Hello,

We survey new flats before handover: wall flatness, plumb, squareness and room sizes. Today a surveyor carries a laser scanner from room to room. We want a self-driving indoor robot that takes a 3D laser scanner round an empty flat, stops in each room and scans it by itself. We expect to need 150 a year.

Bathrooms and corridors are tight. Please keep it under 450 mm wide and 600 mm high, and let it turn round in 0.8 m. One person carries it upstairs, so 18 kg is the limit. It should drive at 0.6 m/s or more and climb a 1:12 ramp. It must stand still on that ramp without power. It needs four hours on a charge, from a 24 V system, at an average of 60 W.

Points must be good to 2 mm at 10 m, also in rooms with sun on the walls. A room may take five minutes. The patch of floor under the robot that it can't measure may be 1.2 m across at most.

Our people sometimes need the scanner alone. It must come off without dismantling anything, run on its own supply, and fit the clamps on our tripods, which take a 38 mm dovetail with 45 degree flanks.

The sites are indoors but full of cement dust, and stairwells are often still open. Others work nearby, so the laser must be Class 1 in use, and anyone must be able to stop the robot by hand.

Regards,
Head of site surveying

## Design

**1. What the flat asks of the machine**

The size limits rule out a tall machine, and the 0.8 m turn rules out a long one. I plan for 15.8 kg. On a 1:12 ramp that pulls back with 15.8 x 9.81 x 0.083 = 12.9 N. Four hours at 60 W need 240 Wh. An error of 2 mm in range is 13 picoseconds of light travel there and back, so the scanner's optics and axes decide the design, and the carrier must only bring them to a station and stand still.

**2. Turning in a bathroom: two driven wheels and a caster**

Four fixed wheels would scrub sideways in every turn on the spot. Two driven wheels and one trailing caster turn about the middle of the axle. The farthest point is then the lid's rear corner, √(135² + 310²) = 338 mm away, which makes a circle of 0.68 m.

The tyres are 180 mm across on a 356 mm track. At 80 rpm they give 0.75 m/s. The ramp takes 12.9 x 0.09 / 2 = 0.58 N m per wheel, plus rolling drag. Each 40 W motor with its 36:1 gearbox gives 0.127 x 36 x 0.75 = 3.4 N m. Its spring-applied brake holds 0.06 x 36 = 2.2 N m, almost four times the ramp's pull.

The gearbox carries no wheel load. A 15 mm shaft runs in two 6002 bearings, 15.5 mm apart between centres. With half the robot's weight on one wheel, 78 N, the outer bearing takes 78 x 71 / 15.5 = 360 N, about an eighth of its static rating. The shaft sees 78 x 55.5 / 331 = 13 MPa there.

**3. Where the scanner stands: low, on two open decks**

A mast would see over more, but it sways, and only 60 mm are left under the height limit. I put the scanner on the upper deck, with its mirror axis 480 mm above the floor and the top at 540 mm. The deck's corners, 180 mm from the pan axis and 214 mm below the mirror, shade a floor patch of 0.81 m.

The box below holds battery, motors and electronics, where their weight keeps the robot steady. The decks carry the computer, router, converter and a navigation lidar. The lidar hangs head down through a nose of the lower deck. Its head ends 186 mm up, so it looks over the 180 mm tyres. The upper posts are 43 mm long because the computer stands 41 mm high.

**4. Sweeping the room: a mirror between two towers**

A bought navigation lidar is wrong by centimetres. I use one laser beam and two axes: a 45 degree mirror turning at up to 3,000 rpm about a level axis, and a head that pans slowly. At 0.3 rpm half a turn takes 100 s and lays down 5,000 lines, 6.3 mm apart at 10 m.

Optics and motor can't share one side of the mirror without blocking each other. The left tower takes lens, laser and receiver, and the right one takes the spindle. A milled aluminium U-frame has both 58 mm seats bored in line, so both sides share an axis.

- Mirror: a frameless motor drives the spindle directly. Both outer bearing rings are bonded under preload, so the axis has no play. An 18-bit encoder resolves 0.24 mm at 10 m.
- Pan: a matched pair of 30 x 47 x 9 angular-contact bearings. The motor gives 0.015 x 19 x 5 x 0.72 = 1 N m. The head, at about 0.03 kg m², needs 0.03 N m to reach 5 rpm in half a second, plus friction. Two opposed heads read a scale on the pan axis itself, so gear play and eccentricity stay out of the angle.

**5. Reading 2 mm out of an echo**

Range comes from phase. At 150 MHz one full turn of phase is 1 m, so 2 mm is 0.7 degrees. A second tone, such as 7.5 MHz, must tell the metres apart up to 20 m; the ranging board in the model has only the first so far. The outgoing beam runs in its own black tubes from laser to exit window and shares no glass with the echo, because a reflection there would shift the phase. There is no levelling mechanism; a tilt sensor corrects the points. For plumb to 2 mm in 10 m it must be true to 0.011 degrees, which has to be tested.

**6. Taking the scanner off**

The neck ends in a round 38 mm dovetail, as the tripods ask. On the deck a screw-driven jaw pulls it down onto its seat. Spring pins pass power, so no cable ties scanner to carrier, and scan data goes by WLAN. A slip ring carries power into the turning head. Two packs, one under each tower for balance, run the scanner alone.

**7. People, stairs and dust**

The 10 mW laser can be Class 1 only while it sweeps, so a circuit without software gives it supply only once the mirror turns at over 1,200 rpm. Either of two stop buttons cuts the supply to the drives, to the brakes, which then grip, and to the scanner's motors and laser. One sits on the rear wall's centre line, 125 mm up and below the centre of mass, so that a kick is less likely to tip the robot. It can't be reached from in front, so the other faces forward on a bracket under the upper deck's front edge, 244 mm up. Its head ends 38 mm below the scanner's turning tray.

Two range sensors in the front wall look for missing floor. They measure in turn, so that neither reads the other's light, each 7.5 times a second or every 0.75 / 7.5 = 0.1 m. Either one cuts the drives and sets the brakes at a drop or when dust blinds it. Braking takes 0.75² / (2 x 3.1) = 0.09 m plus reaction, and 0.75² / (2 x 2.3) = 0.12 m down the ramp. Nothing supports the robot ahead of its tyres, so whether it then pitches forward has to be worked out from its centre of mass; if it does, it needs weaker brakes. Shaft seals guard the wheel bearings against dust, and felt rings and foam filters guard the scanner.

**Making it, at 150 a year**

- Tub, lid, decks, straps, stop bracket: 5052 sheet, laser cut, the tub, stop bracket and battery strap also bent. No tools have to be made.
- U-frame, bearing blocks, scanner mount: milled 6061.
- Spindle, wheel shafts, posts, pan hub: turned 303 stainless. Rotor parts, caps and spacers are mostly turned 6061.
- Pan gear and pinion: hobbed 42CrMo4.
- Wheel rims: sand-cast A356 with the tyre moulded on. The casting needs 3 degrees of draft in its dishes.
- Towers and tray: moulded PC-ABS with 0.6 degrees of draft. At this volume printing comes close, but prints need smoothing before paint.
- White panels and centre cover: laser-sintered PA12, since they have hooks and pockets that would complicate a mould.
- Bought: motors, bearings, caster, battery, optics, encoders, sensors, computers.

**Assembly and service**

1. Seal the tub's folded corners from inside. Build each axle on the bench, lower it into the tub and push it out through the side wall.
2. Add sensors, motors, caster, controls, driver, board and battery; key on the wheels.
3. Close the lid with its posts and foam plug, and stack the decks, the upper one with the front stop button. The lid's screws lie clear of the decks, so all lift off together.
4. Build the pan bearing, then frame, centre cover, mirror cartridge and optics.
5. Fit boards, towers, panels and last the tray.
6. Set the scanner in its mount, clamp and calibrate.

Filters come out from outside. The scanner's packs are charged in place but changed only in the workshop; I accept that for a closed shell.

**Check against the brief**

Three changes asked for here, the ranging board's second tone, the narrower filter with a steadier laser and the front bumper, aren't in the model that follows yet; all three must be in it before it is released.

- Width under 450 mm: met, 401 mm over the tyres.
- Height under 600 mm: met, 540 mm.
- Turn in 0.8 m: met, 0.68 m.
- 18 kg: met by estimate, 15.8 kg; to be weighed. There is no handle, so where one person grips it on the stairs must be settled.
- 0.6 m/s: met, 0.75 m/s.
- 1:12 ramp, driving and holding: met on torque; grip in dust to be tested.
- Four hours at 60 W, 24 V: to be tested. With cells of 2.5 Ah a new pack run right down would give 25.2 x 10 / 60 = 4.2 h, which leaves almost nothing for losses, and an aged pack would fall short. Dearer cells of 3.5 Ah make it 14 Ah: worn to 80%, it still gives 25.2 x 14 x 0.8 / 60 = 4.7 h before losses, which have to be measured.
- 2 mm at 10 m: to be tested; I estimate 1.5 mm of noise indoors. In full sun it is about 5 mm: missed. Averaging alone would take 100 x (5 / 2)² = 625 s, so the receiver needs a narrower colour filter, ahead of the lens where the light is still parallel, and the laser a steady temperature; how narrow has to be worked out.
- Five minutes a room: a scan takes 100 s of the 300 s, but in full sun only if the narrower filter works; the whole cycle is to be tested.
- Driving round a flat and scanning by itself: not shown. Lidar, inertial sensor and computer are aboard; their software has to be worked out and tried in a flat.
- Blind patch of 1.2 m: to be tested. The decks shade 0.81 m, and the laser's shortest range, about 0.7 m, widens it to about 1.0 m.
- Scanner off in one piece, on its own supply: met. Its clamp is loosened with a 5 mm hexagon key, and two packs hold 2 x 14.4 x 3.4 = 98 Wh.
- Tripod clamp: 38 mm and 45 degrees are met; to be tested on the tripods, since the jaws may stand only 4.5 mm above their seat.
- Class 1: to be tested at 1,200 rpm, the slowest sweep at which the laser has supply.
- Hand stop: met from behind, by the button on the rear wall, and from in front, by the one under the upper deck's front edge. Both sit low, so users must try whether they can reach them while it drives. Whether a hard push on the front one tips the robot has to be tested.
- Open stairs: to be tested. The front edge sensors lie only 26 mm ahead of the tyres' contact, too late at full speed, so the range sensors carry this duty. If there were only one, its failure would leave the stairs unguarded; two watch the same floor. Stopping on contact is missed, since there is no bumper. A front bumper, ahead of the tyres and below both range sensors' view, must cut the drives and set the brakes; its travel, its switches and its mounting have to be worked out.
- Cement dust: to be tested. The chassis box would let dust in at its folded corners and at the cable hole in its lid, so sealant closes the corners and a foam plug the hole. What still gets in past the lid's edges and the sensors' windows, and the heat in the closed box, have to be tested.

design.py (build123d, millimetres) builds the pieces and their assembly, and ends with product, the parts list, where each made piece names the folder of its shop programs. Its other words: bodies: what moves as one, the first standing still; joins: how the copies of a body hold; joints: a tree, each at 0 in the pose drawn; couples: gears, screws, belts and cables; rolls: how it runs on the floor; cables: drawn only; order: each copy with the way it comes from, and how far; show: about six seconds of the product at work; along: threaded on before the wire is fixed; yearly: how many are made in a year; spec: the ratings, loads, sizes and flows of such a product; drives: what moves each axis; tools: tool points with their payload. Part 1 of 4:

FILE: design.py
"""Self-driving survey robot: a twin-tower 3D laser scanner on a two-wheel carrier with two open decks."""

import functools
import math
from typing import NamedTuple

from build123d import *


UP, DOWN, RIGHT, LEFT, REAR, FRONT = (0, 0, 1), (0, 0, -1), (1, 0, 0), (-1, 0, 0), (0, 1, 0), (0, -1, 0)
ON_BASE, UNDER_TOP = (Align.CENTER, Align.CENTER, Align.MIN), (Align.CENTER, Align.CENTER, Align.MAX)
PITCH = {2.5: 0.45, 3: 0.5, 4: 0.7, 5: 0.8, 6: 1}
CLEAR = {2.5: 2.9, 3: 3.4, 4: 4.5, 5: 5.5, 6: 6.6}
SINK = {3: 6.8, 4: 9, 6: 13.5}  # countersinks for ISO 10642
CLINCH = {3: (4.2, 6.3, 1.5), 4: (5.4, 7.9, 2), 5: (6.4, 8.7, 2)}  # self-clinching nuts: shank, body, height
TAPPING_PILOT = 2.3
DOWEL_D, DOWEL_L, LONG_DOWEL_L, DOWEL_SEAT, DOWEL_SLIP = 4, 8, 20, 3.98, 4.02
LEAD, EDGE, PRESS, SLIP = 0.5, 0.3, 0.01, 0.03  # lead-in chamfers, large and small; k5 bearing seat; play of a pilot


class Holes(NamedTuple):
    """Like holes: their mouths, the way into the piece, and kind: drill, flat, ream or tap."""
    places: list
    way: tuple
    d: float
    depth: float
    kind: str = "drill"
    blind: bool = False
    sink: float = 0

    @property
    def drilled(self):
        """How deep the drill's full diameter goes."""
        return self.depth + self.blind * (3 * PITCH[self.d] if self.kind == "tap" else 0)


class Turned(NamedTuple):
    """A round piece along z: contours as (diameter, z) points, grooves and inner reliefs as (diameter, from, to)."""
    outside: list
    inside: list = ()
    grooves: list = ()
    reliefs: list = ()


def stepped(*row, lead=LEAD, bore=False, sharp=None):
    """The contour z, diameter, z, diameter, ..., z, with a lead-in chamfer on each outside corner but the one at level sharp."""
    levels, sizes, sign, points = row[0::2], row[1::2], -1 if bore else 1, []
    for k, d in enumerate(sizes):
        first, last = (min(lead, max(sign * (d - sizes[n]), 0) / 6) if 0 <= n < len(sizes) else lead for n in (k - 1, k + 1))
        first, last = (round(c, 1) if c >= 0.25 and z != sharp else 0 for c, z in ((first, levels[k]), (last, levels[k + 1])))
        points += [(d - 2 * sign * first, levels[k]), (d, levels[k] + first)][not first:]
        points += [(d, levels[k + 1] - last), (d - 2 * sign * last, levels[k + 1])][:1 + bool(last)]
    return points


def circle_of(d, count, z, start=45):
    return [(d / 2 * math.cos(a), d / 2 * math.sin(a), z) for a in (math.radians(start + k * 360 / count) for k in range(count))]


def corners(dx, dy, z, centre=(0, 0)):
    return [(centre[0] + i * dx / 2, centre[1] + j * dy / 2, z) for i, j in ((1, 1), (-1, 1), (-1, -1), (1, -1))]


def pair(dx, dy, z, centre=(0, 0)):
    return [(centre[0] + s * dx / 2, centre[1] + s * dy / 2, z) for s in (1, -1)]


def through(holes, grip, sunk=False):
    """The clearance holes in a piece, grip thick, that is screwed onto these tapped holes."""
    mouths = [tuple(Vector(p) - Vector(holes.way) * grip) for p in holes.places]
    return Holes(mouths, holes.way, CLEAR[holes.d], grip, sink=SINK[holes.d] if sunk else 0)


def plan(place, holes):
    """Where the holes of a placed piece lie, seen from above."""
    return [tuple((place * Pos(p)).position)[:2] for p in holes.places]


# ---------------------------------------------------------------- Chassis: origin on the floor under the axle's middle
WHEEL_D, TYRE_W, TRACK = 180, 45, 356
AXLE_Z = WHEEL_D / 2
BOX_W, BOX_H, BOX_FRONT, BOX_Z = 270, 93, -40, 66
BOX_REAR = 310
BOX_L, BOX_MID = BOX_REAR - BOX_FRONT, (BOX_REAR + BOX_FRONT) / 2
SHEET, BEND_R, BOX_LIP, BEND_RELIEF, CORNER_GAP = 2, 2, 20, 1, 0.5
FLOOR_Z, WALL_X = BOX_Z + SHEET, BOX_W / 2 - SHEET
PLATE, LID_CORNER = 3, 2  # lid and decks
LID_Z = BOX_Z + BOX_H
LID_SCREWS = [(x, y) for x in (-123, 123) for y in (-25, 245, 295)]  # clear of the decks, so that the lid comes off with them
LID_HOLES = Holes([(*p, PLATE) for p in LID_SCREWS], DOWN, CLEAR[3], PLATE, sink=SINK[3])
RISER_AT, GROMMET_BORE, GROMMET_HOLE, GROMMET_D, GROMMET_LIP = (-41, 200), 18, 22, 26, 1.5
RISERS = [(-36.5, 200, 7), (-46, 200, 5), (-40, 194, 3.5)]  # the cables that rise there, with their diameters
RANGER_X, RANGER_Z, RANGER_WINDOW = 18.5, 99, (30, 16)  # two side by side, either of which stops the robot
SENSOR_ROW, RANGER_SIZE = -26, (36, 10, 44)
CLIFF_AT = [(-55.5, SENSOR_ROW), (55.5, SENSOR_ROW), (-96, 290), (96, 290)]  # the rear pair flanks the caster
CLIFF_SIZE, CLIFF_EYE = (36, 12, 9), 8
CLIFF_TAPS = Holes(pair(26, 0, 0), UP, 3, 5, "tap")
PANEL_Z, START_X, SWITCH_X, JACK_X = 125, -80, 65, 105  # rear wall
STOP_X, STOP_D, STOP_L = 0, 16, 32
KEY_SWITCH_D, KEY_SWITCH_L, SWITCH_CUTOUT, JACK_D = 12, 20, (19, 12.7), 8
BATTERY_SIZE, BATTERY_Y = (136, 80, 70), 85
STRAP_W, STRAP_FOOT, STRAP_GAP = 70, 24, 1
PAD_T, PAD_GAP, BATTERY_PAD = 3, 2, (120, 44)  # foam under each strap, squeezed by a third
STRAP_X, STRAP_H = BATTERY_SIZE[0] / 2 + STRAP_GAP, BATTERY_SIZE[2] + PAD_GAP
STOP_TAB_Y, STOP_TAB_W, STOP_TAB_H, STOP_TAB_ROOT = BATTERY_SIZE[1] / 2 + STRAP_GAP, 120, 12, 3
STRAP_NUTS = corners(2 * STRAP_X + 30, STRAP_W - 20, 0)
DRIVER_AT, DRIVER_SIZE = (-64, 185), (100, 70, 28)
DRIVER_TAPS = Holes(corners(90, 60, 0), UP, 4, 8, "tap")
IMU_AT, IMU_SIZE = (-2, 185), (20, 40, 14)
IMU_TAPS = Holes(pair(0, 30, 0), UP, 3, 6, "tap")
PCB, PCB_HOLE, PCB_CORNER = 1.6, 3.2, 2
POWER_AT, POWER_SIZE, POWER_HOLES = (62, 200), (104, 130), corners(96, 122, 0)
POWER_POST_D, POWER_POST_H = 4.2, 8

# Caster: its origin is on the floor under the swivel
CASTER_Y, CASTER_D, CASTER_W, CASTER_TRAIL = 262, 50, 20, 18
CASTER_PLATE, CASTER_PLATE_T, CASTER_HOLES = 58, 2, corners(46, 46, BOX_Z)
FORK_W, FORK_T, FORK_TOP, FORK_CROWN, CASTER_AXLE, CASTER_BOLT_L = 30, 2, 57, 38, 6, 41

# Wheel drive: z runs outward along the axle from the robot's middle, x points down
WHEEL_BEARING = (15, 32, 9)  # 6002
SHAFT_D, BLOCK_BORE, WHEEL_BEARING_W = WHEEL_BEARING
BLOCK_GAP = 1  # under the block, which its pilot in the side wall alone locates
BLOCK_Z, BLOCK_H, BLOCK_W, BLOCK_CORNER, BLOCK_CHAMFER = 96, 2 * (AXLE_Z - FLOOR_Z - BLOCK_GAP), 66, 4, 2
BLOCK_PILOT, BLOCK_PILOT_END, BLOCK_MOUTH = 26, 135.5, 21
WHEEL_SPACER_L, WHEEL_SPACER_BORE, END_PLAY = 6.5, 27, 0.1  # collar, inner spacer and circlip hold the inner rings; the outer ones have end play
WHEEL_BEARING_Z = BLOCK_Z + WHEEL_SPACER_L
COLLAR_Z = WHEEL_BEARING_Z + 2 * WHEEL_BEARING_W + WHEEL_SPACER_L
COLLAR_D, SEAL_D, SEAL_W, SEAL_END, SEAL_GRIP = 20, 28, 4, 131.5, 0.2
BLOCK_SEATS = stepped(BLOCK_Z, BLOCK_BORE, COLLAR_Z, SEAL_D, SEAL_END, BLOCK_MOUTH, BLOCK_PILOT_END, lead=EDGE, bore=True)
ADAPTER_T = 6
GEARBOX_FACE = BLOCK_Z - ADAPTER_T
BOLT_SPAN = (22, 50)
BLOCK_BOLTS = Holes(corners(*BOLT_SPAN, BLOCK_Z), DOWN, 6, ADAPTER_T, "tap")
BLOCK_PINS = Holes(pair(0, BOLT_SPAN[1], BLOCK_Z), UP, DOWEL_SEAT, 5, "ream", True)
ADAPTER_PINS = Holes(BLOCK_PINS.places, DOWN, DOWEL_SLIP, ADAPTER_T, "ream")
GEARBOX_TAPS = Holes(circle_of(35, 4, GEARBOX_FACE), DOWN, 4, 8, "tap")
GEARMOTOR_D, GEARBOX_PILOT, GEARBOX_Z, GEARMOTOR_Z, BRAKE_Z, GEARMOTOR_END = 42, 25, 53, 26, 12, 8
OUTPUT_D, OUTPUT_END, OUTPUT_KEY = 8, GEARBOX_FACE + 20, 3
SHAFT_Z, HUB_Z, HUB_END = 97, 160, 192
SHAFT_END = HUB_END - 1.5
CIRCLIP_T, CIRCLIP_GROOVE, CIRCLIP_D = 1, 14.3, 19.5  # DIN 471 15 x 1
KEY_W, KEY_L, KEY_Z, KEY_SEAT = 5, 22, 176, 3  # DIN 6885 A 5 x 5 x 22
KEYWAY_TO = SHAFT_D / 2 + 2.3
SOCKET_KEYWAY_TO, CHIP_ROOM = OUTPUT_D / 2 + 1.5, 2  # the gearmotor's keyway stays inside the socket, so the bearing's seat is a closed ring
SOCKET_RELIEF = (2 * SOCKET_KEYWAY_TO + 0.6, OUTPUT_END, OUTPUT_END + CHIP_ROOM)
WHEEL_SHAFT = Turned(stepped(SHAFT_Z, SHAFT_D + PRESS, COLLAR_Z, COLLAR_D, HUB_Z, SHAFT_D - SLIP, SHAFT_END),
                     grooves=[(CIRCLIP_GROOVE, WHEEL_BEARING_Z - CIRCLIP_T - 0.1, WHEEL_BEARING_Z)], reliefs=[SOCKET_RELIEF])
SHAFT_SOCKET = Holes([(0, 0, SHAFT_Z)], UP, OUTPUT_D + 0.1, 16, "ream", True)  # with play, so that only the key loads the gearbox
SHAFT_TAP = Holes([(0, 0, SHAFT_END)], DOWN, 6, 13, "tap", True)
WHEEL_SPACER = Turned(stepped(0, BLOCK_BORE - 0.1, WHEEL_SPACER_L - END_PLAY, lead=EDGE), stepped(0, WHEEL_SPACER_BORE, WHEEL_SPACER_L - END_PLAY, lead=EDGE, bore=True))
WHEEL_INNER_SPACER = Turned(stepped(0, COLLAR_D, WHEEL_SPACER_L, lead=EDGE), stepped(0, SHAFT_D + 0.1, WHEEL_SPACER_L, lead=EDGE, bore=True))
WHEEL_Z = TRACK / 2
RIM_D, RIM_WELL_D, RIM_INNER_D, RIM_W, RIM_WELL_W, RIM_LIP_W = 138, 132, 122, 40, 26, 3.5
RIM_WEB, RIM_HUB_D, RIM_DRAFT, RIM_FILLET, RIM_NOSE_Z, RIM_NOSE_D, RIM_NOSE_BORE = 7, 46, 3, 4, 145, 42, 21
RIM_BORE = stepped(RIM_NOSE_Z - WHEEL_Z, RIM_NOSE_BORE, HUB_Z - WHEEL_Z, SHAFT_D, HUB_END - WHEEL_Z, bore=True)
TREAD_RIB_W, TREAD_RIB_H, TYRE_WIDEST_D, TREAD_R, SIDEWALL_R = 8, 0.8, 146, 19, 5
CAP_D, CAP_TOP_D, CAP_H, CAP_RIM, CAP_SPIGOT = 42, 24, 8, 3, 1
HUB_CAP = Turned([(SHAFT_D - 0.7, HUB_END - CAP_SPIGOT), (SHAFT_D - 0.1, HUB_END - CAP_SPIGOT + 0.3), (SHAFT_D - 0.1, HUB_END), (CAP_D - 2 * LEAD, HUB_END),
                  (CAP_D, HUB_END + LEAD), (CAP_D, HUB_END + CAP_RIM), (CAP_TOP_D, HUB_END + CAP_H)])
CAP_HOLE = Holes([(0, 0, HUB_END + CAP_H)], DOWN, CLEAR[6], CAP_H + CAP_SPIGOT, sink=SINK[6])

# ---------------------------------------------------------------- Decks
PAN_Y = 110
DECK_W, DECK_L, DECK_CORNER = 272, 244, 6
POST_D, LOWER_POST_L, UPPER_POST_L, POST_THREAD, POST_STUD = 8, 55, 43, 5, 13
POSTS = [p[:2] for p in corners(184, 210, 0, (0, PAN_Y))]
LOWER_DECK_Z = LID_Z + PLATE + LOWER_POST_L
UPPER_DECK_Z = LOWER_DECK_Z + PLATE + UPPER_POST_L
LOWER_POST = Turned(stepped(0, POST_D, LOWER_POST_L, lead=EDGE))
LOWER_POST_TAPS = [Holes([(0, 0, z)], way, POST_THREAD, 12, "tap", True) for z, way in ((0, UP), (LOWER_POST_L, DOWN))]
TOMMY_D = 3
LOWER_TOMMY, UPPER_TOMMY = (Holes([(POST_D / 2, 0, length / 2)], LEFT, TOMMY_D, POST_D) for length in (LOWER_POST_L, UPPER_POST_L))  # for the pin that tightens a post
UPPER_POST = Turned(stepped(-POST_STUD, POST_THREAD, 0, POST_D, UPPER_POST_L), grooves=[(3.8, -2, 0)])
UPPER_POST_TAP = Holes([(0, 0, UPPER_POST_L)], DOWN, POST_THREAD, 12, "tap", True)
LIDAR_Y, LIDAR_D, LIDAR_BASE_H, LIDAR_DOME_H, LIDAR_HEAD_D, LIDAR_DROP, DECK_NOSE_R = -14, 70, 9, 11, 38, 34, 37
LIDAR_TAPS = Holes(circle_of(58, 4, 0), UP, 3, 6, "tap")
LIDAR_PLUG_X, LIDAR_PLUG_D, LIDAR_PLUG_H = -13, 7, 18
FRONT_STOP_AT, FRONT_STOP_DROP, STOP_BRACKET = (62, -18), 19, (40, 30, 36)  # the bracket's width, depth and height
STOP_BRACKET_NUTS = Holes(pair(24, 0, 0, (0, 22)), DOWN, CLINCH[4][0], SHEET)
COMPUTER_AT, COMPUTER_SIZE, COMPUTER_FOOT = (-74, 77), (88, 110, 37), 4
COMPUTER_TAPS = Holes(corners(68, 90, 0), UP, 3, 7, "tap")
COMPUTER_KEY_Z, COMPUTER_KEY_D = 20, 7
ROUTER_AT, ROUTER_SIZE, ROUTER_FOOT = (58, 55), (111, 70, 22), 3
ROUTER_TAPS = Holes(pair(80, 0, 0), DOWN, 3, 7, "tap")
CONVERTER_AT, CONVERTER_SIZE = (70, 48), (84, 52, 14)
CONVERTER_TAPS = Holes(pair(70, 0, 0), UP, 3, 7, "tap")
BUSH_D, BUSH_BORE, BUSH_LIP = 15, 12, 18

# Mount: a screw clamp for the Arca-Swiss dovetail of tripod heads, 38 wide at 45 degrees
MOUNT_W, MOUNT_H, MOUNT_TOP_W, MOUNT_STEP, MOUNT_CORNER = 64, 20, 50, 4, 6
MOUNT_SEAT = MOUNT_H - MOUNT_STEP
DOVETAIL_D, DOVETAIL_LAND, DOVETAIL_H, JAW_LIP = 38, 1, 2.5, 0.8
JAW_ROOT = DOVETAIL_D / 2 + DOVETAIL_LAND
JAW_TIP = JAW_ROOT - MOUNT_STEP + JAW_LIP
DOCK_WAY, DOCK_SLIDE, DOCK_LEAD = 39, 4, 1  # the foot is set down 4 to the right, and the jaw pushes it under the fixed lip
JAW_W, JAW_Z, JAW_HEEL, NOTCH_X, NOTCH_CORNER = 30, 0.5, 2, JAW_ROOT - 1, 4.5
CABLE_WAY, DOCK_POCKET, DOCK_SIZE, DOCK_PIN_H, DOCK_PITCH = 12, (12, 30, 5), (10, 14, 7), 1, 4
PADS_T, PADS_SUNK = 3, 0.5  # the contact plate lies back in the foot, which slides and seats on its own sole
DOCK_FLOOR = MOUNT_SEAT + PADS_SUNK - DOCK_SIZE[2] - DOCK_PIN_H
DOCK_MAGNET, MAGNET_SUNK, MAGNET_CIRCLE, REED_ANGLE = (6, 2), 0.3, 32, 45  # it opens a reed switch in the neck, and so tells the scanner that it is mounted
MAGNET_SEAT = Holes(circle_of(MAGNET_CIRCLE, 1, MOUNT_SEAT, REED_ANGLE), DOWN, DOCK_MAGNET[0] + 0.1, DOCK_MAGNET[1] + MAGNET_SUNK, "flat", True)
DOCK_TAPS = Holes(pair(0, 22, DOCK_FLOOR), DOWN, 2.5, DOCK_FLOOR, "tap")
MOUNT_TAPS = Holes(corners(38, 50, 0), UP, 4, 11, "tap", True)
MOUNT_PIN_X, MOUNT_PIN_PROUD = -13, 4.6  # higher than the jaws: they miss a foot that stands the wrong way round
MOUNT_PIN = Holes([(MOUNT_PIN_X, 0, MOUNT_SEAT)], DOWN, DOWEL_SEAT, MOUNT_SEAT, "ream")
KNOB_Z, KNOB_THREAD = 9, 6
KNOB_TAP = Holes([(NOTCH_X, 0, KNOB_Z)], LEFT, KNOB_THREAD, NOTCH_X - CABLE_WAY / 2 + 1, "tap")
GUIDE_SEATS = Holes(pair(0, 20, KNOB_Z, (NOTCH_X, 0)), LEFT, DOWEL_SEAT, 8, "ream", True)
JAW_HOLES = [Holes([(JAW_ROOT, y, z) for _, y, z in holes.places], RIGHT, d, MOUNT_W / 2 - JAW_ROOT) for holes, d in ((GUIDE_SEATS, DOWEL_D + 0.2), (KNOB_TAP, CLEAR[KNOB_THREAD]))]
KNOB_TIP, KNOB_COLLAR_AT, KNOB_HEAD_AT, KNOB_END, KNOB_COLLAR, KNOB_D = 7, MOUNT_W / 2, 39, 55, 11, 15
KNOB_FLUTES, FLUTE_D, FLUTE_DEPTH = 8, 4, 0.8
FLUTE_CIRCLE = KNOB_D + FLUTE_D - 2 * FLUTE_DEPTH
KNOB_KEY, KNOB_KEY_L = 5, 6  # hexagon socket for a long ISO 2936 key, which reaches in from the deck's edge under the scanner's feet
KNOB_PILOT = Holes([(0, 0, KNOB_END)], DOWN, KNOB_KEY, KNOB_KEY_L + CHIP_ROOM, blind=True)
JAW_CLIP = (4, 9, 0.7)  # DIN 6799: groove, outside, thickness
JAW_CLIP_X = JAW_ROOT - JAW_CLIP[2] - 0.1
KNOB = Turned(stepped(KNOB_TIP, KNOB_THREAD, KNOB_COLLAR_AT, KNOB_COLLAR, KNOB_HEAD_AT, KNOB_D, KNOB_END),
              grooves=[(4.6, KNOB_COLLAR_AT - 2, KNOB_COLLAR_AT), (JAW_CLIP[0], JAW_CLIP_X - 0.05, JAW_CLIP_X + JAW_CLIP[2])])

# ---------------------------------------------------------------- Scanner: origin on the pan axis, at the seam between tray and towers
TRAY_H, NECK_L, NECK_D = 45, 16, DOVETAIL_D
NECK_Z = -TRAY_H - NECK_L
SOLE_Z = NECK_Z - 0.5  # off the carrier, the scanner stands on its four feet
SEAM_Z = UPPER_DECK_Z + PLATE + MOUNT_SEAT - NECK_Z
MIRROR_Z = 137

# Pan bearing and gear
PAN_BEARING = (30, 47, 9)  # 71906
PAN_SHAFT, PAN_BORE, PAN_BEARING_W = PAN_BEARING
CUP_BORE = PAN_BORE - 0.02  # N7
CUP_D, CUP_Z, CUP_TOP, CUP_SPIGOT, CUP_SPIGOT_END, OUTER_RING_STOP = 66, -35, 8, 48, 13, 42
NECK_FLANGE, NECK_WELL_Z, RING_SEAT_D, RING_SEAT_Z = 5, -34, 27, -39
PAN_BEARING_Z, PAN_SPACER_L = -25, 12
PAN_BEARING_TOP = PAN_BEARING_Z + 2 * PAN_BEARING_W + PAN_SPACER_L
NECK = Turned(stepped(NECK_Z, NECK_D, CUP_Z - NECK_FLANGE, CUP_D, CUP_Z, CUP_BORE - SLIP, PAN_BEARING_Z),
              stepped(NECK_Z, CABLE_WAY, RING_SEAT_Z, RING_SEAT_D, NECK_WELL_Z, OUTER_RING_STOP, PAN_BEARING_Z, bore=True))
DOVETAIL = [(NECK_D - 2 * deep, NECK_Z + z) for deep, z in ((0, DOVETAIL_LAND), (DOVETAIL_H, DOVETAIL_LAND + DOVETAIL_H), (DOVETAIL_H, MOUNT_STEP + 0.5), (0, MOUNT_STEP + 0.5))]
NECK_SLOT_X, NECK_SLOT_W, NECK_SLOT_H = MOUNT_PIN_X + DOWEL_D / 2 + 0.5, DOWEL_D + 0.2, 5
PAD_POCKET, PAD_CORNER = (14, 24, PADS_T + PADS_SUNK), 5
REED_D, REED_L, REED_SUNK, REED_Z = 4, 11, 0.5, -52  # the reed switch lies over the mount's magnet
REED_WAY = Vector(LEFT).rotate(Axis.Z, REED_ANGLE)
REED_HOLE = Holes(circle_of(NECK_D, 1, REED_Z, REED_ANGLE), REED_WAY, REED_D + 0.1, (NECK_D - CABLE_WAY) / 2 + 1)
NECK_JACK_D, NECK_JACK_L, NECK_JACK_Z = 7, 11, -51
NECK_JACK = Holes([(0, -NECK_D / 2, NECK_JACK_Z)], REAR, NECK_JACK_D + 0.1, (NECK_D - CABLE_WAY) / 2 + 1.5)
RING_TAPS = Holes(circle_of(20, 3, RING_SEAT_Z, 90), DOWN, 2.5, 5, "tap", True)
RING_D, RING_L, RING_FLANGE_D, RING_FLANGE, RING_ROTOR_D, RING_ROTOR_TOP = 12.5, 20, 26, 2, 8, -6
RING_TOP, RING_FLAT, RING_DRIVE_Z, RING_PLAY = RING_SEAT_Z + RING_FLANGE + RING_L, 3, -10, 0.5  # a pin in the hub takes the rotor along by its flat, with play all round
CUP = Turned(stepped(CUP_Z, CUP_D, CUP_TOP, CUP_SPIGOT - SLIP, CUP_SPIGOT_END), stepped(CUP_Z, CUP_BORE, PAN_BEARING_TOP, OUTER_RING_STOP, CUP_SPIGOT_END, bore=True))
CUP_CIRCLE = 57
NECK_TAPS = Holes(circle_of(CUP_CIRCLE, 4, CUP_Z), UP, 3, 9, "tap", True)
GEAR_TAPS = Holes(circle_of(CUP_CIRCLE, 4, CUP_TOP), DOWN, 3, 9, "tap", True)
PAN_SPACER = Turned(stepped(0, PAN_BORE - 0.1, PAN_SPACER_L, lead=EDGE), stepped(0, OUTER_RING_STOP, PAN_SPACER_L, lead=EDGE, bore=True))
FRAME_Z, FRAME_BASE = 25, 10
HUB_TIP, HUB_PITCH, HUB_SHOULDER, HUB_FLANGE_D, HUB_FLANGE, HUB_PILOT, HUB_PILOT_L, HUB_BORE = -33, 1, 35, 54, 7, 20, 3, 14
HUB_RELIEF = (28.4, PAN_BEARING_Z - 1.5, PAN_BEARING_Z + 0.5)
HUB_SEAT = PAN_SHAFT - PRESS  # g5: both inner rings slide on, and the locknut clamps them on their spacer
PAN_HUB = Turned(stepped(HUB_TIP, PAN_SHAFT, HUB_RELIEF[2], HUB_SEAT, PAN_BEARING_TOP, HUB_SHOULDER, FRAME_Z - HUB_FLANGE, HUB_FLANGE_D, FRAME_Z, HUB_PILOT - SLIP, FRAME_Z + HUB_PILOT_L),
                 stepped(HUB_TIP, HUB_BORE, FRAME_Z + HUB_PILOT_L, bore=True), [HUB_RELIEF])
INNER_SPACER = Turned(stepped(0, HUB_SHOULDER, PAN_SPACER_L, lead=EDGE), stepped(0, PAN_SHAFT + 0.1, PAN_SPACER_L, lead=EDGE, bore=True))  # ground in one pass with the outer one
HUB_DRIVER = Holes([(PAN_SHAFT / 2, 0, RING_DRIVE_Z)], LEFT, DOWEL_SEAT, (PAN_SHAFT - HUB_BORE) / 2 + 0.5, "ream")
HUB_CIRCLE = 42
HUB_TAPS = Holes(circle_of(HUB_CIRCLE, 4, FRAME_Z), DOWN, 4, HUB_FLANGE, "tap")
HUB_PIN = Holes([(0, -HUB_CIRCLE / 2, FRAME_Z)], DOWN, DOWEL_SEAT, HUB_FLANGE, "ream")
LOCKNUT_D, LOCKNUT_H, LOCKNUT_NOSE = 40, 7, 0.5
LOCKNUT = Turned(stepped(0, LOCKNUT_D, LOCKNUT_H - LOCKNUT_NOSE, HUB_SHOULDER, LOCKNUT_H, lead=EDGE), stepped(0, PAN_SHAFT, LOCKNUT_H, lead=0, bore=True))
LOCKNUT_HOLES = Holes(circle_of((LOCKNUT_D + PAN_SHAFT) / 2, 4, 0), UP, 2.5, 3, blind=True)
MODULE, GEAR_TEETH, PINION_TEETH, BACKLASH, GEAR_FACE = 0.8, 100, 20, 0.04, 6
GEAR_TOP, GEAR_HUB, SCALE_BORE, SCALE_D, SCALE_T = CUP_TOP + GEAR_FACE, 2, 66, 73, 1
SCALE_Z, SCALE_STEP = GEAR_TOP + GEAR_HUB, SCALE_BORE - 0.4  # room to centre the scale's track to 0.003 on the turning axis, before its glue sets
GEAR_END = SCALE_Z + SCALE_T
GEAR_BLANK = Turned(stepped(CUP_TOP, MODULE * (GEAR_TEETH + 2), GEAR_TOP, SCALE_D, SCALE_Z, SCALE_STEP, GEAR_END, lead=0), stepped(CUP_TOP, CUP_SPIGOT, GEAR_END, bore=True))
PINION_X, PINION_Z, PINION_FACE, PINION_HUB, PINION_TOP, PINION_BORE, PINION_FLAT = -MODULE * (GEAR_TEETH + PINION_TEETH) / 2, 7.5, 7, 12, 21.5, 5, 2
PINION_BLANK = Turned(stepped(PINION_Z, MODULE * (PINION_TEETH + 2), PINION_Z + PINION_FACE, PINION_HUB, PINION_TOP, lead=0))
PINION_HOLE = Holes([(0, 0, PINION_TOP)], DOWN, PINION_BORE, PINION_TOP - PINION_Z, "ream")
PINION_SET_Z = 18
PINION_TAP = Holes([(-PINION_HUB / 2, 0, PINION_SET_Z)], RIGHT, 3, PINION_HUB / 2 - 1.5, "tap")
PAN_MOTOR_D, PAN_GEARBOX_L, PAN_MOTOR_L, PAN_MOTOR_PILOT = 28, 33, 63, 16
PAN_MOTOR_TAPS = Holes(circle_of(22, 4, 0), UP, 2.5, 6, "tap")
MOTOR_PLATE_SIZE, MOTOR_PLATE_SLOT = (34, 54), 1
READ_HEAD_Y, READ_HEAD_SIZE, READ_HEAD_EARS, EAR = 32.5, (12, 8, 7), 19, 3  # two heads face each other, and their mean is free of eccentricity
SHIELD_D, SHIELD_Z, SHIELD_T, SHIELD_GAP, SHIELD_BOSS = 77, FRAME_Z - READ_HEAD_SIZE[2], 1.2, 0.5, 8
FELT_D, FELT_T, FELT_GRIP = 50, 2, 1.6  # the felt still wipes all round with the tray 0.5 off centre
SENSOR_Y, TILT_SIZE, CAMERA_SIZE, CAMERA_LENS, CAMERA_Z = 27, (22, 14, 12), (22, 12, 24), (11, 3.5), 49

# U-frame
FRAME_L, FRAME_W, CHEEK_IN, CHEEK_OUT, FRAME_FILLET = 132, 80, 30, 42, 6.5
FRAME_TOP, CHEEK_BORE = FRAME_Z + FRAME_BASE, 58
WINDOW_W, WINDOW_TOP, WINDOW_CORNER = 44, 96, 6.5
FLANGE_D, FLANGE_T, FLANGE_CIRCLE = 78, 5, 68
FLANGE_TAPS = Holes(circle_of(FLANGE_CIRCLE, 4, CHEEK_OUT), DOWN, 4, CHEEK_OUT - CHEEK_IN, "tap")
CARD_SIZE, CARD_HOLES, CARD_Z, SHORT_POST, LONG_POST, POST_HEX, POST_MALE = (72, 58), corners(62, 48, 0), 66, 10, 25, 5.5, 6
CONTROL_SIZE = (92, CARD_SIZE[1])
COVER_SCREW_Y, COVER_SCREW_Z, LUG_X, LUG_Z = 31, 56, 36, 130
FRAME_PILOT = Holes([(0, 0, FRAME_Z)], UP, HUB_PILOT, FRAME_BASE, "ream")
FRAME_PIN = Holes(HUB_PIN.places, UP, DOWEL_SLIP, FRAME_BASE, "ream")
FRAME_BOLTS = Holes(HUB_TAPS.places, UP, CLEAR[4], FRAME_BASE)
MOTOR_WAY = PAN_MOTOR_D + 2
PLATE_TAPS = Holes(corners(22, 42, FRAME_Z, (PINION_X, 0)), UP, 3, 6.5, "tap", True)
TRAY_TAPS = Holes(corners(118, 68, FRAME_Z), UP, 3, FRAME_BASE, "tap")
READ_HEAD_TAPS = Holes(corners(READ_HEAD_EARS, 2 * READ_HEAD_Y, FRAME_Z), UP, 2.5, FRAME_BASE, "tap")
SHIELD_TAPS = Holes(corners(46, 46, FRAME_Z), UP, 3, 6.5, "tap", True)
TRAY_PINS_X, TRAY_PINS_SIZE, TRAY_PINS_EARS, TRAY_PINS_GRID = 56, (10, 18, 16), 28, (2, 4)
TRAY_PINS_TAPS = Holes(pair(0, TRAY_PINS_EARS, FRAME_Z, (TRAY_PINS_X, 0)), UP, 2.5, FRAME_BASE, "tap")
SENSOR_EARS = 30
SENSOR_TAPS = Holes(corners(SENSOR_EARS, 2 * SENSOR_Y, FRAME_Z), UP, 2.5, FRAME_BASE, "tap")
CHEEK_HOLES = {s: [Holes([(s * CHEEK_OUT, y, MIRROR_Z + x) for x, y, _ in FLANGE_TAPS.places], (-s, 0, 0), 4, CHEEK_OUT - CHEEK_IN, "tap"),
                   Holes([(s * CHEEK_OUT, x, CARD_Z + y) for x, y, _ in CARD_HOLES], (-s, 0, 0), 3, 8, "tap", True),
                   Holes([(s * CHEEK_OUT, y, COVER_SCREW_Z) for y in (COVER_SCREW_Y, -COVER_SCREW_Y)], (-s, 0, 0), CLEAR[3], CHEEK_OUT - CHEEK_IN)] for s in (1, -1)}
LUG_TAPS = {s: Holes([(x, s * FRAME_W / 2, LUG_Z) for x in (LUG_X, -LUG_X)], (0, -s, 0), 3, 7, "tap", True) for s in (1, -1)}

# Mirror rotor and its cartridge: z runs outward along the mirror axis from the pan axis; the rotor's window faces +y
ROTOR_D, ROTOR_END = 56, 24
MIRROR_D, MIRROR_T, MIRROR_SLANT, CARRIER_DISC, CARRIER_TIP = 32, 3, 45, 3.5, -11
SLEEVE_END, MIRROR_SEAT = ROTOR_END - CARRIER_DISC, MIRROR_T / math.cos(math.radians(MIRROR_SLANT))
SPINDLE_BEARING = (10, 22, 6)  # 6900
SPINDLE_D, SPINDLE_BORE, SPINDLE_BEARING_W = SPINDLE_BEARING
HOUSING_BORE = SPINDLE_BORE + 0.02  # H7: both rings are bonded, the rear one while its spring preloads it, so that the axis has no play
CARRIER = Turned(stepped(CARRIER_TIP, MIRROR_D - SLIP, SLEEVE_END, ROTOR_D, ROTOR_END, lead=EDGE))
CARRIER_SOCKET = Holes([(0, 0, ROTOR_END)], DOWN, SPINDLE_D, 11.5, "ream", True)
CARRIER_SET_Z, NOSE_FLAT, NOSE_FLAT_W, NOSE_Z = 17.5, 4.5, 5, 14
CARRIER_TAPS = [Holes([(s * MIRROR_D / 2, 0, CARRIER_SET_Z)], (-s, 0, 0), 4, MIRROR_D / 2 - 4, "tap") for s in (1, -1)]
APERTURE, PORT_D, PORT_T, PORT_SEAT, PORT_PLAY = 30, 34, 2, 20, 0.2  # one window in the side and one in the end shut the mirror in
END_SEAT = PORT_T + PORT_PLAY - ROTOR_END
SLEEVE = Turned(stepped(-ROTOR_END, ROTOR_D, SLEEVE_END), stepped(-ROTOR_END, PORT_D + PORT_PLAY, END_SEAT, MIRROR_D, SLEEVE_END, lead=EDGE, bore=True))
# The outgoing beam, 2.5 across, runs in black tubes from the laser to a tilted window of its own, and shares no glass with the echo
BEAM_BORE, BEAM_TUBE, TUBE_PLAY = 4, 5.6, 0.1
ELBOW_Z, ELBOW_FOOT_Z, ELBOW_END, ELBOW_FOOT_D = -29, -6, 4.5, 10
ELBOW = Turned(stepped(ELBOW_Z, BEAM_TUBE, ELBOW_FOOT_Z, ELBOW_FOOT_D, ELBOW_END, lead=0), stepped(ELBOW_Z, BEAM_BORE, ELBOW_END, lead=0, bore=True))
EXIT_Z, EXIT_END, EXIT_HEAD_D = 3.6, 24.5, 7
ELBOW_PORT = Holes([(0, ELBOW_FOOT_D / 2, 0)], FRONT, BEAM_BORE + 0.2, ELBOW_FOOT_D / 2 + BEAM_BORE / 2)
ELBOW_SEAT = Holes(ELBOW_PORT.places, FRONT, BEAM_TUBE + TUBE_PLAY, ELBOW_FOOT_D / 2 - EXIT_Z, "flat", True)
EXIT_TUBE = Turned(stepped(EXIT_Z, BEAM_TUBE, PORT_SEAT + PORT_T, EXIT_HEAD_D, EXIT_END, lead=0), stepped(EXIT_Z, BEAM_BORE, EXIT_END, lead=0, bore=True))
EXIT_PANE_D, EXIT_PANE_T, EXIT_PANE_Z, EXIT_TILT = 5, 1, 23.5, 10
SLEEVE_CIRCLE = 44
SLEEVE_TAPS = Holes(circle_of(SLEEVE_CIRCLE, 8, SLEEVE_END, 0)[:2] + circle_of(SLEEVE_CIRCLE, 8, SLEEVE_END, 135)[:2], DOWN, 3, 8, "tap", True)
BALANCE_STEP = 29
BALANCE_HOLES = Holes([circle_of(SLEEVE_CIRCLE, 1, SLEEVE_END, 270 + k * BALANCE_STEP)[0] for k in range(-2, 3)], DOWN, 9, 41.6, "flat", True)
# Each rotor is then trimmed in both end faces to G2.5, 2.4 g mm, on a balancing machine, with such M3 set screws as it needs
SLEEVE_TRIM = Holes(circle_of(SLEEVE_CIRCLE, 6, -ROTOR_END, 30), UP, 3, 4, "tap", True)
CARRIER_TRIM = Holes(circle_of(SLEEVE_CIRCLE, 6, ROTOR_END, 30), DOWN, 3, CARRIER_DISC, "tap")
PILOT_Z, SPINDLE_BEARING_Z, SPINDLE_SPACER_L, INNER_RING_STOP, SPINDLE_COLLAR, SPINDLE_LIP = 31, 33, 14, 13, 18.4, 19
REAR_BEARING_Z = SPINDLE_BEARING_Z + SPINDLE_BEARING_W + SPINDLE_SPACER_L
WAVE_H, WAVE_BORE, WAVE_T, FLOAT = 1.5, 18.4, 0.3, 0.2
WAVE_Z, BEARING_CAP_Z = REAR_BEARING_Z - WAVE_H, REAR_BEARING_Z + SPINDLE_BEARING_W + FLOAT
SPRING_SLEEVE = Turned(stepped(0, SPINDLE_BORE - 0.1, SPINDLE_SPACER_L - WAVE_H, lead=EDGE), stepped(0, WAVE_BORE, SPINDLE_SPACER_L - WAVE_H, lead=EDGE, bore=True))
MAGNET_Z, MAGNET_L, MAGNET_D = REAR_BEARING_Z + SPINDLE_BEARING_W + SPINDLE_SPACER_L, 14, 20
STATOR_D, STATOR_BORE, END_TURNS = 38, 21, 4
STATOR_Z, STATOR_END, NUT_Z = MAGNET_Z - END_TURNS, MAGNET_Z + MAGNET_L + END_TURNS, MAGNET_Z + MAGNET_L
HOUSING_D, HOUSING_END, MOTOR_CAP_T, SPINDLE_PITCH = 52, 94, 5, 0.75
TAIL_Z, TAIL_SHOULDER, DISC_Z, TAIL_D, TAIL_END = 93, 8, 101, 6, 108  # the code disc stops on the shoulder
SPINDLE = Turned(stepped(NOSE_Z, SPINDLE_D - PRESS, ROTOR_END, SPINDLE_COLLAR, SPINDLE_BEARING_Z - 0.7, INNER_RING_STOP, SPINDLE_BEARING_Z, SPINDLE_D + PRESS,
                         NUT_Z, SPINDLE_D, TAIL_Z, TAIL_SHOULDER, DISC_Z, TAIL_D - PRESS, TAIL_END), grooves=[(8.8, NUT_Z - 1.5, NUT_Z + 0.5)])
SPINDLE_SPACER = Turned(stepped(0, INNER_RING_STOP, SPINDLE_SPACER_L, lead=EDGE))
SPINDLE_SPACER_HOLE = Holes([(0, 0, SPINDLE_SPACER_L)], DOWN, SPINDLE_D + 0.1, SPINDLE_SPACER_L, "ream")
HOUSING = Turned(stepped(PILOT_Z, CHEEK_BORE - SLIP, CHEEK_OUT, FLANGE_D, CHEEK_OUT + FLANGE_T, HOUSING_D, HOUSING_END),
                 stepped(PILOT_Z, SPINDLE_LIP, SPINDLE_BEARING_Z, HOUSING_BORE, BEARING_CAP_Z, STATOR_D, HOUSING_END, lead=EDGE, bore=True))
HOUSING_TAPS = Holes(circle_of(45, 4, HOUSING_END), DOWN, 2.5, 7, "tap", True)
LEAD_NOTCH_W, LEAD_NOTCH_Z = 5, STATOR_END - 1.5  # open to the housing's end: the stator slides in with its lead
BEARING_CAP_WEB, WINDING_ROOM = 3, 33
BEARING_CAP = Turned(stepped(BEARING_CAP_Z, STATOR_D - 0.1, STATOR_Z), stepped(BEARING_CAP_Z, WAVE_BORE, BEARING_CAP_Z + BEARING_CAP_WEB, WINDING_ROOM, STATOR_Z, bore=True))
MOTOR_CAP_Z, MOTOR_CAP_END, NUT_ROOM = STATOR_END + 0.5, HOUSING_END + MOTOR_CAP_T, 26
ENCODER_D, ENCODER_H, ENCODER_WALL, ENCODER_PILOT, CODE_DISC_D = 33, 12, 2, 1.5, 26
MOTOR_CAP = Turned(stepped(MOTOR_CAP_Z, STATOR_D - SLIP, HOUSING_END, HOUSING_D, MOTOR_CAP_END, ENCODER_D - 2 * ENCODER_WALL - SLIP, MOTOR_CAP_END + ENCODER_PILOT),
                   stepped(MOTOR_CAP_Z, NUT_ROOM, HOUSING_END, TAIL_SHOULDER + 1, MOTOR_CAP_END + ENCODER_PILOT, bore=True))
ENCODER_TAPS = Holes(pair(0, 40, MOTOR_CAP_END), DOWN, 2.5, MOTOR_CAP_T, "tap")

# Optics, on the same axis in the left tower
LENS_D, LENS_Z, LENS_EDGE, LENS_SAG, LENS_CLEAR = 36, 38, 5, 4.5, 33
RETAINER_D, RETAINER_PITCH, RETAINER_L = 37, 0.75, 5
TUBE_D, TUBE_END, TUBE_BORE, BAFFLE_Z, BAFFLE_D, IRIS_Z, IRIS_D = 46, 98, 32, 66, 20, 86, 10
FILTER_D, FILTER_T, FILTER_Z, DIODE_ROOM = 12.5, 2, 90, 31
LENS_TUBE = Turned(stepped(PILOT_Z, CHEEK_BORE - SLIP, CHEEK_OUT, FLANGE_D, CHEEK_OUT + FLANGE_T, TUBE_D, TUBE_END),
                   stepped(PILOT_Z, RETAINER_D, LENS_Z, LENS_D + 0.1, LENS_Z + LENS_EDGE, TUBE_BORE, BAFFLE_Z, BAFFLE_D, IRIS_Z, IRIS_D, FILTER_Z, FILTER_D + 0.1, FILTER_Z + FILTER_T, DIODE_ROOM, TUBE_END, lead=EDGE, bore=True, sharp=IRIS_Z),
                   reliefs=[(RETAINER_D + 0.4, LENS_Z - 1.5, LENS_Z)])
RECEIVER_D = 47
RECEIVER_TAPS = Holes(circle_of(39, 4, TUBE_END), DOWN, 2.5, 6, "tap", True)
LASER_D, LASER_Z, LASER_L = 6, 31, 19
LASER_HOLE = Holes([(TUBE_D / 2, 0, 59)], LEFT, 8, (TUBE_D - TUBE_BORE) / 2 + 1)  # passes the laser's plug before the lens goes in
HOOD_Z, HOOD_IRIS_Z, HOOD_END, HOOD_D, HOOD_GAP = 25, 30, 33.3, 8.5, 0.5  # the rotor's elbow turns in the hood's mouth
HOOD = Turned(stepped(HOOD_Z, HOOD_D, HOOD_END, lead=0), stepped(HOOD_Z, BEAM_TUBE + 2 * HOOD_GAP, HOOD_IRIS_Z, BEAM_BORE, LASER_Z, LASER_D + TUBE_PLAY, HOOD_END, lead=0, bore=True))
LENS_PORT, LENS_SEAL = 36, (38, 50, PILOT_Z - 2.5, PILOT_Z)  # a felt ring on the tube's face shuts the tower round its port
SINK_SIZE, FAN_W, FAN_T, FAN_PITCH = (46, 44, 14), 40, 10, 32
FAN_TAPS = Holes(pair(FAN_PITCH, FAN_PITCH, PCB + SINK_SIZE[2]), DOWN, 3, 7, "tap")

# Covers, painted: towers and tray are moulded, the small white ones laser-sintered
WALL, SEAM, DRAFT = 2.5, 0.3, 0.6
SLOPE = math.tan(math.radians(DRAFT))
INSIDE_R, LUG_ROOT = WALL / 2, 0.8  # inside corners; less where a rib's root must clear the edge of the frame's cheek
SLOT_X, HEAD_X, HEAD_Y, TOWER_LEAN, TOWER_EDGE = 26, 137, 68, 2.6, 1.5
SHOULDER_Z, TOP_X, TOP_Z = 148, 88, 180  # the tower's outline at its front and rear faces
CROWN_SHOULDER_Z, CROWN_TOP_X, CROWN_TOP_Z = 154, 78, 197  # and at its middle
CROWN_POWER, SHOULDER_R, TOP_R, SLOT_R = 3, 14, 16, 4
RIM_INNER, RIM_OUTER, PANEL_LAP, LEDGE = 3, 4, 3, 3  # the grey rim round a white panel, and the ledge behind it
SLOT_WALL = 1.9  # at its foot; it thickens upward
BEZEL_D, BEZEL_BORE, BEZEL_H = 72, 59, 1
LUG_T, LUG_W, LUG_DROP = 2.2, 14, 6
LUG_GRIP = LUG_T + 3 * LUG_DROP * SLOPE
VENT_X, VENT_Z, VENT_SIZE, VENT_T = 100, 93, (16, 74), 0.8
VENT_HOLE, VENT_PITCH, VENT_GRID = 2.6, 4.4, (3, 14)
FOAM_POCKET, FOAM_GRIP, FOAM_BARS, POCKET_WALL = (12, 60, 4), 0.5, 3, 1.5  # a dust filter lies behind each mesh, and comes out from outside
VENT_MAGNET, VENT_MAGNETS, NAIL_NOTCH = (4, 2), 67, (6, 1.5)  # two magnets hold the mesh; a fingernail lifts it
VENT_MAGNET_SEATS = Holes(pair(0, VENT_MAGNETS, -VENT_T), DOWN, VENT_MAGNET[0] + 0.2, VENT_MAGNET[1], "flat", True)
HOOK_XS, HOOK_W, HOOK_RISE = (46, 72), 12, 3
HOOK_Z = TOP_Z - RIM_OUTER - PANEL_LAP - SEAM
FOOT_X, FOOT_Y, FOOT_D, FOOT_ROUND, FOOT_BLEND = 100, 48, 20, 6, 3
TAB_W, INSERT_D, INSERT_L = 10, 4, 4
WAIST_Y, KNEE_Y, KNEE_Z, RIDGE_Y, RIDGE_Z, COVER_ROUND = 50, 36, 79, 11, 106, 4
LAMP_X, LAMP_Z, LAMP_D, LAMP_BOSS, LAMP_DEPTH = -19, 86, 5, 8, 6
BOSS_D, BOSS_X, BOSS_CORE, PILOT_L = 6, 23, 3.2, 10
TARGET_SIZE, TARGET_T, CAMERA_PANE = (24, 12), 1, 16
TARGET_Z = MIRROR_Z - 48  # down a well, so that its echo passes the exit tube and meets the lens's frosted rim
TRAY_TAPER, TRAY_ROUND, NECK_GAP = 2.5, 2, 1
COLUMN_D, COLUMN_BORE, COLUMN_CAP, FOOT_WELL = 10, 6.2, 3, 12
RIB_T, TONGUE_X, TONGUE_Y, TONGUE_H = 1.2, 129, 35, 3
PACK_X, PACK_SIZE, FENCE_H, FENCE_T = 89, (38, 72, 38), 8, 1.6
PACK_TOP, PACK_STRAP, PACK_BOSSES, PACK_PAD = WALL - TRAY_H + PACK_SIZE[2], (10, 90, SHEET), 80, (9, 60)
PACK_STRAP_Z = PACK_TOP + PAD_GAP

PACK_BOARD_X, PACK_BOARD_Z, PACK_BOARD_SIZE, PACK_BOARD_HOLES = 86, 4, (80, 56), corners(72, 48, 0)
PACK_LEAD_D, CLIP_XS, CLIP_Y, CLIP_Z, CLIP_FOOT = 3, (-14, 14), 39, -37, (14, 7, 1)  # two clips lead the left pack's cable round the cup
KEY_SWITCH_Z = -13
DISPLAY_Z, DISPLAY_GLASS, DISPLAY_GLASS_T, DISPLAY_BODY, DISPLAY_FRAME = 76, (62, 106), 1.5, (56, 100, 6), (84, 126)
ANTENNA_AT, ANTENNA_SIZE = (52, 100), (12, 40, 0.8)


# ---------------------------------------------------------------- Features that many pieces share
def half_section(turned):
    """What a turned piece is revolved from."""
    out = [(d / 2, z) for d, z in turned.outside]
    back = [(d / 2, z) for d, z in reversed(turned.inside)] or [(0, out[-1][1]), (0, out[0][1])]
    reach = max(r for r, _ in out)
    with BuildSketch(Plane.XZ) as section:
        Polygon(*out, *back, align=None)
        for d, z0, z1 in turned.grooves:
            with Locations((d / 2, z0)):
                Rectangle(reach, z1 - z0, align=Align.MIN, mode=Mode.SUBTRACT)
        for d, z0, z1 in turned.reliefs:
            with Locations((0, z0)):
                Rectangle(d / 2, z1 - z0, align=Align.MIN, mode=Mode.SUBTRACT)
    return section.sketch


def drill(*patterns):
    """Sinks these holes into the piece that is being built."""
    for holes in patterns:
        with Locations(*[Plane(p, z_dir=-Vector(holes.way)) for p in holes.places]):
            Cylinder(holes.d / 2, holes.depth, align=UNDER_TOP, mode=Mode.SUBTRACT)
            if holes.drilled > holes.depth:
                Cylinder((holes.d - PITCH[holes.d]) / 2, holes.drilled, align=UNDER_TOP, mode=Mode.SUBTRACT)
            if holes.sink:
                Cone(holes.d / 2, holes.sink / 2, (holes.sink - holes.d) / 2, align=UNDER_TOP, mode=Mode.SUBTRACT)


def ring(bore, d, z0, z1):
    """The half section of a plain ring or rod."""
    return half_section(Turned([(d, z0), (d, z1)], [(bore, z0), (bore, z1)] if bore else ()))


def drafted(tip, way, length, *size):
    """A post of one size across, or a rib of two, that widens slightly from its tip along way."""
    root, grown = Plane(Vector(tip) + Vector(way) * length, x_dir=REAR if way[0] else RIGHT, z_dir=-Vector(way)), [s + 2 * length * SLOPE for s in size]
    with BuildPart() as solid:
        with BuildSketch(root):
            Rectangle(*grown) if size[1:] else Circle(grown[0] / 2)
        extrude(amount=length, taper=DRAFT)
    return solid.part


def teeth(count, z):
    """The outline of an involute spur gear of 20 degrees, with a tooth on +x."""
    pitch_r, pressure = MODULE * count / 2, math.radians(20)
    base_r, root_r, tip_r = pitch_r * math.cos(pressure), pitch_r - 1.25 * MODULE, pitch_r + MODULE
    involute = lambda r: math.tan(a := math.acos(min(base_r / r, 1))) - a
    half = lambda r: (math.pi * MODULE / 2 - BACKLASH) / (2 * pitch_r) + involute(pitch_r) - involute(r)
    at = lambda r, a: (r * math.cos(a), r * math.sin(a))
    edges = []
    for a in (2 * math.pi * k / count for k in range(count)):
        rise, fall = ([at(r, a + side * half(r)) for r in (root_r, pitch_r, tip_r)] for side in (-1, 1))
        edges += [Edge.make_three_point_arc(*rise), Edge.make_line(rise[2], fall[2]), Edge.make_three_point_arc(*fall[::-1]),
                  Edge.make_line(fall[0], at(root_r, a + 2 * math.pi / count - half(root_r)))]
    return Face(Wire(edges)).moved(Pos(0, 0, z))


def make_turned(turned, *holes):
    with BuildPart() as piece:
        revolve(half_section(turned), Axis.Z)
        drill(*holes)
    return piece.part


# ---------------------------------------------------------------- Chassis
AXLE_PLACES = [Pos(0, 0, AXLE_Z) * Rot(0, 0, turn) * Rot(0, 90, 0) for turn in (180, 0)]
BATTERY_PLACE, DRIVER_PLACE, IMU_PLACE = Pos(0, BATTERY_Y, FLOOR_Z), Pos(*DRIVER_AT, FLOOR_Z), Pos(*IMU_AT, FLOOR_Z)
CLIFF_PLACES, RANGER_PLACES = [Pos(*at, FLOOR_Z) for at in CLIFF_AT], [Pos(x, SENSOR_ROW, FLOOR_Z) for x in (-RANGER_X, RANGER_X)]
POWER_POSTS = [(POWER_AT[0] + x, POWER_AT[1] + y) for x, y, _ in POWER_HOLES]
CASTER_NUTS = [(x, CASTER_Y + y) for x, y, _ in CASTER_HOLES]
FLOOR_HOLES = [(CLINCH[5][0], CASTER_NUTS), (POWER_POST_D, POWER_POSTS), (CLIFF_EYE, CLIFF_AT),
               (CLEAR[4], [(x, BATTERY_Y + y) for x, y, _ in STRAP_NUTS] + plan(DRIVER_PLACE, DRIVER_TAPS)),
               (CLEAR[3], plan(IMU_PLACE, IMU_TAPS) + [p for place in CLIFF_PLACES + RANGER_PLACES for p in plan(place, CLIFF_TAPS)])]


def side_openings():
    """What is cut out of each side wall: x along the robot, y above the tub's underside."""
    with BuildSketch() as openings:
        with Locations((0, AXLE_Z - BOX_Z)):
            Circle(BLOCK_PILOT / 2 + 0.15)
            with Locations(*[(y, x) for x, y, _ in BLOCK_BOLTS.places]):
                Circle(CLEAR[6] / 2)
    return openings.sketch


def front_openings():
    with BuildSketch() as openings:
        with Locations((-RANGER_X, RANGER_Z - BOX_Z), (RANGER_X, RANGER_Z - BOX_Z)):
            RectangleRounded(RANGER_WINDOW[0] + 2 * SEAM, RANGER_WINDOW[1] + 2 * SEAM, 3 + SEAM)
    return openings.sketch


def rear_openings():
    with BuildSketch() as openings:
        for x, d in ((START_X, KEY_SWITCH_D), (STOP_X, STOP_D), (JACK_X, JACK_D)):
            with Locations((x, PANEL_Z - BOX_Z)):
                Circle(d / 2 + 0.15)
        with Locations((SWITCH_X, PANEL_Z - BOX_Z)):
            Rectangle(SWITCH_CUTOUT[0] - 0.06, SWITCH_CUTOUT[1] + 0.2)  # tight on the switch's spring ribs
    return openings.sketch


def folded(plane, *line):
    """The section of a bent sheet, from the corners of its middle line; all bends are square."""
    points = [Vector(p) for p in line]
    left = [(b - a).normalized().rotate(Axis.Z, 90) * (SHEET / 2) for a, b in zip(points, points[1:])]
    shifts = [left[0], *(a + b for a, b in zip(left, left[1:])), left[-1]]
    with BuildSketch(plane) as section:
        Polygon(*[p - s for p, s in zip(points, shifts)], *[p + s for p, s in zip(points, shifts)][::-1], align=None)
        for point, before, after in zip(points[1:], left, left[1:]):
            inward = (before + after) * math.copysign(1, before.cross(after).Z)
            fillet(section.vertices().sort_by_distance(point - inward)[0], BEND_R + SHEET)
            fillet(section.vertices().sort_by_distance(point + inward)[0], BEND_R)
    return section.sketch


def make_chassis_tub():
    """2 mm sheet: four walls folded up from the floor, with a lip on each side wall for the lid."""
    bend, mid = BEND_R + SHEET, SHEET / 2
    x, top, short = BOX_W / 2 - mid, BOX_H - mid, bend + BEND_RELIEF
    with BuildPart() as tub:
        sides = folded(Plane.XZ.offset(-BOX_MID), (BOX_LIP - BOX_W / 2, top), (-x, top), (-x, mid), (x, mid), (x, top), (BOX_W / 2 - BOX_LIP, top))
        extrude(sides, BOX_L / 2 - SHEET - CORNER_GAP, both=True)
        with Locations(*corners(BOX_W, BOX_L, 0, (0, BOX_MID))):
            Box(2 * short, 2 * short, 2 * short, mode=Mode.SUBTRACT)
        with Locations((0, BOX_FRONT, 0), (0, BOX_REAR, 0)):
            Box(BOX_W, 2 * short, 2 * short, mode=Mode.SUBTRACT)
        ends = folded(Plane.YZ, (BOX_FRONT + mid, BOX_H), (BOX_FRONT + mid, mid), (BOX_REAR - mid, mid), (BOX_REAR - mid, BOX_H))
        extrude(ends, BOX_W / 2 - short, both=True)
        with Locations((0, BOX_FRONT + mid, short), (0, BOX_REAR - mid, short)):
            Box(BOX_W, SHEET, BOX_H - short, align=ON_BASE)
        cut_faces = tub.faces().filter_by(GeomType.PLANE).filter_by(lambda face: face.area < SHEET * face.outer_wire().length / 2)
        chamfer(cut_faces.edges(), EDGE)  # the blank's cut edges are broken for the hand
        extrude(Plane.YZ * side_openings(), BOX_W / 2, both=True, mode=Mode.SUBTRACT)
        extrude(Plane.XZ.offset(-BOX_FRONT) * front_openings(), -SHEET, mode=Mode.SUBTRACT)
        extrude(Plane.XZ.offset(-BOX_REAR) * rear_openings(), SHEET, mode=Mode.SUBTRACT)
        drill(*[Holes([(*p, 0) for p in places], UP, d, SHEET) for d, places in FLOOR_HOLES])
        drill(Holes([(*p, BOX_H) for p in LID_SCREWS], DOWN, CLINCH[3][0], SHEET))
        eyes = [tub.faces().sort_by(Axis.Z)[0].inner_wires().sort_by_distance((*p, 0))[0].edge() for p in CLIFF_AT]
        chamfer(tub.faces().sort_by(Axis.Y)[0].inner_wires().edges() + eyes, EDGE)  # and so are the sensors' open windows
    return tub.part


def make_chassis_lid():
    with BuildPart() as lid:
        with BuildSketch():
            with Locations((0, BOX_MID)):
                RectangleRounded(BOX_W, BOX_L, LID_CORNER)
            for d, places in ((CLEAR[POST_THREAD], POSTS), (GROMMET_HOLE, [RISER_AT])):
                with Locations(*places):
                    Circle(d / 2, mode=Mode.SUBTRACT)
        extrude(amount=PLATE)
        chamfer([edge for face in lid.faces().filter_by(Plane.XY) for edge in face.outer_wire().edges()], EDGE)
        drill(LID_HOLES)
    return lid.part


def make_battery_strap():
    """A hat section over the battery, with a stop tab before and behind it; it is screwed to the floor through four clinch nuts."""
    mid = SHEET / 2
    x, foot, top = STRAP_X + mid, STRAP_X + SHEET + STRAP_FOOT, STRAP_H + mid
    y, tip = STOP_TAB_Y + mid, STRAP_H + SHEET - STOP_TAB_H
    with BuildPart() as strap:
        extrude(folded(Plane.XZ, (-foot, mid), (-x, mid), (-x, top), (x, top), (x, mid), (foot, mid)), STRAP_W / 2, both=True)
        extrude(folded(Plane.YZ, (-y, tip), (-y, top), (y, top), (y, tip)), STOP_TAB_W / 2, both=True)
        fillet([strap.edges().filter_by(Axis.Z).sort_by_distance(root)[0] for root in corners(STOP_TAB_W, STRAP_W, top)], STOP_TAB_ROOT)
        drill(Holes(STRAP_NUTS, UP, CLINCH[4][0], SHEET))
    return strap.part


def make_bearing_block():
    """Carries a wheel's two bearings and its seal in one stepped bore."""
    with BuildPart() as block:
        with BuildSketch(Plane.XY.offset(BLOCK_Z)):
            RectangleRounded(BLOCK_H, BLOCK_W, BLOCK_CORNER)
        extrude(amount=WALL_X - BLOCK_Z)
        chamfer(block.faces().sort_by(Axis.Z)[-1].edges(), BLOCK_CHAMFER)  # clears the tub's bend
        revolve(ring(0, BLOCK_PILOT, WALL_X, BLOCK_PILOT_END), Axis.Z)
        revolve(half_section(Turned(BLOCK_SEATS)), Axis.Z, mode=Mode.SUBTRACT)
        drill(through(BLOCK_BOLTS, WALL_X - BLOCK_Z), BLOCK_PINS)
    return block.part
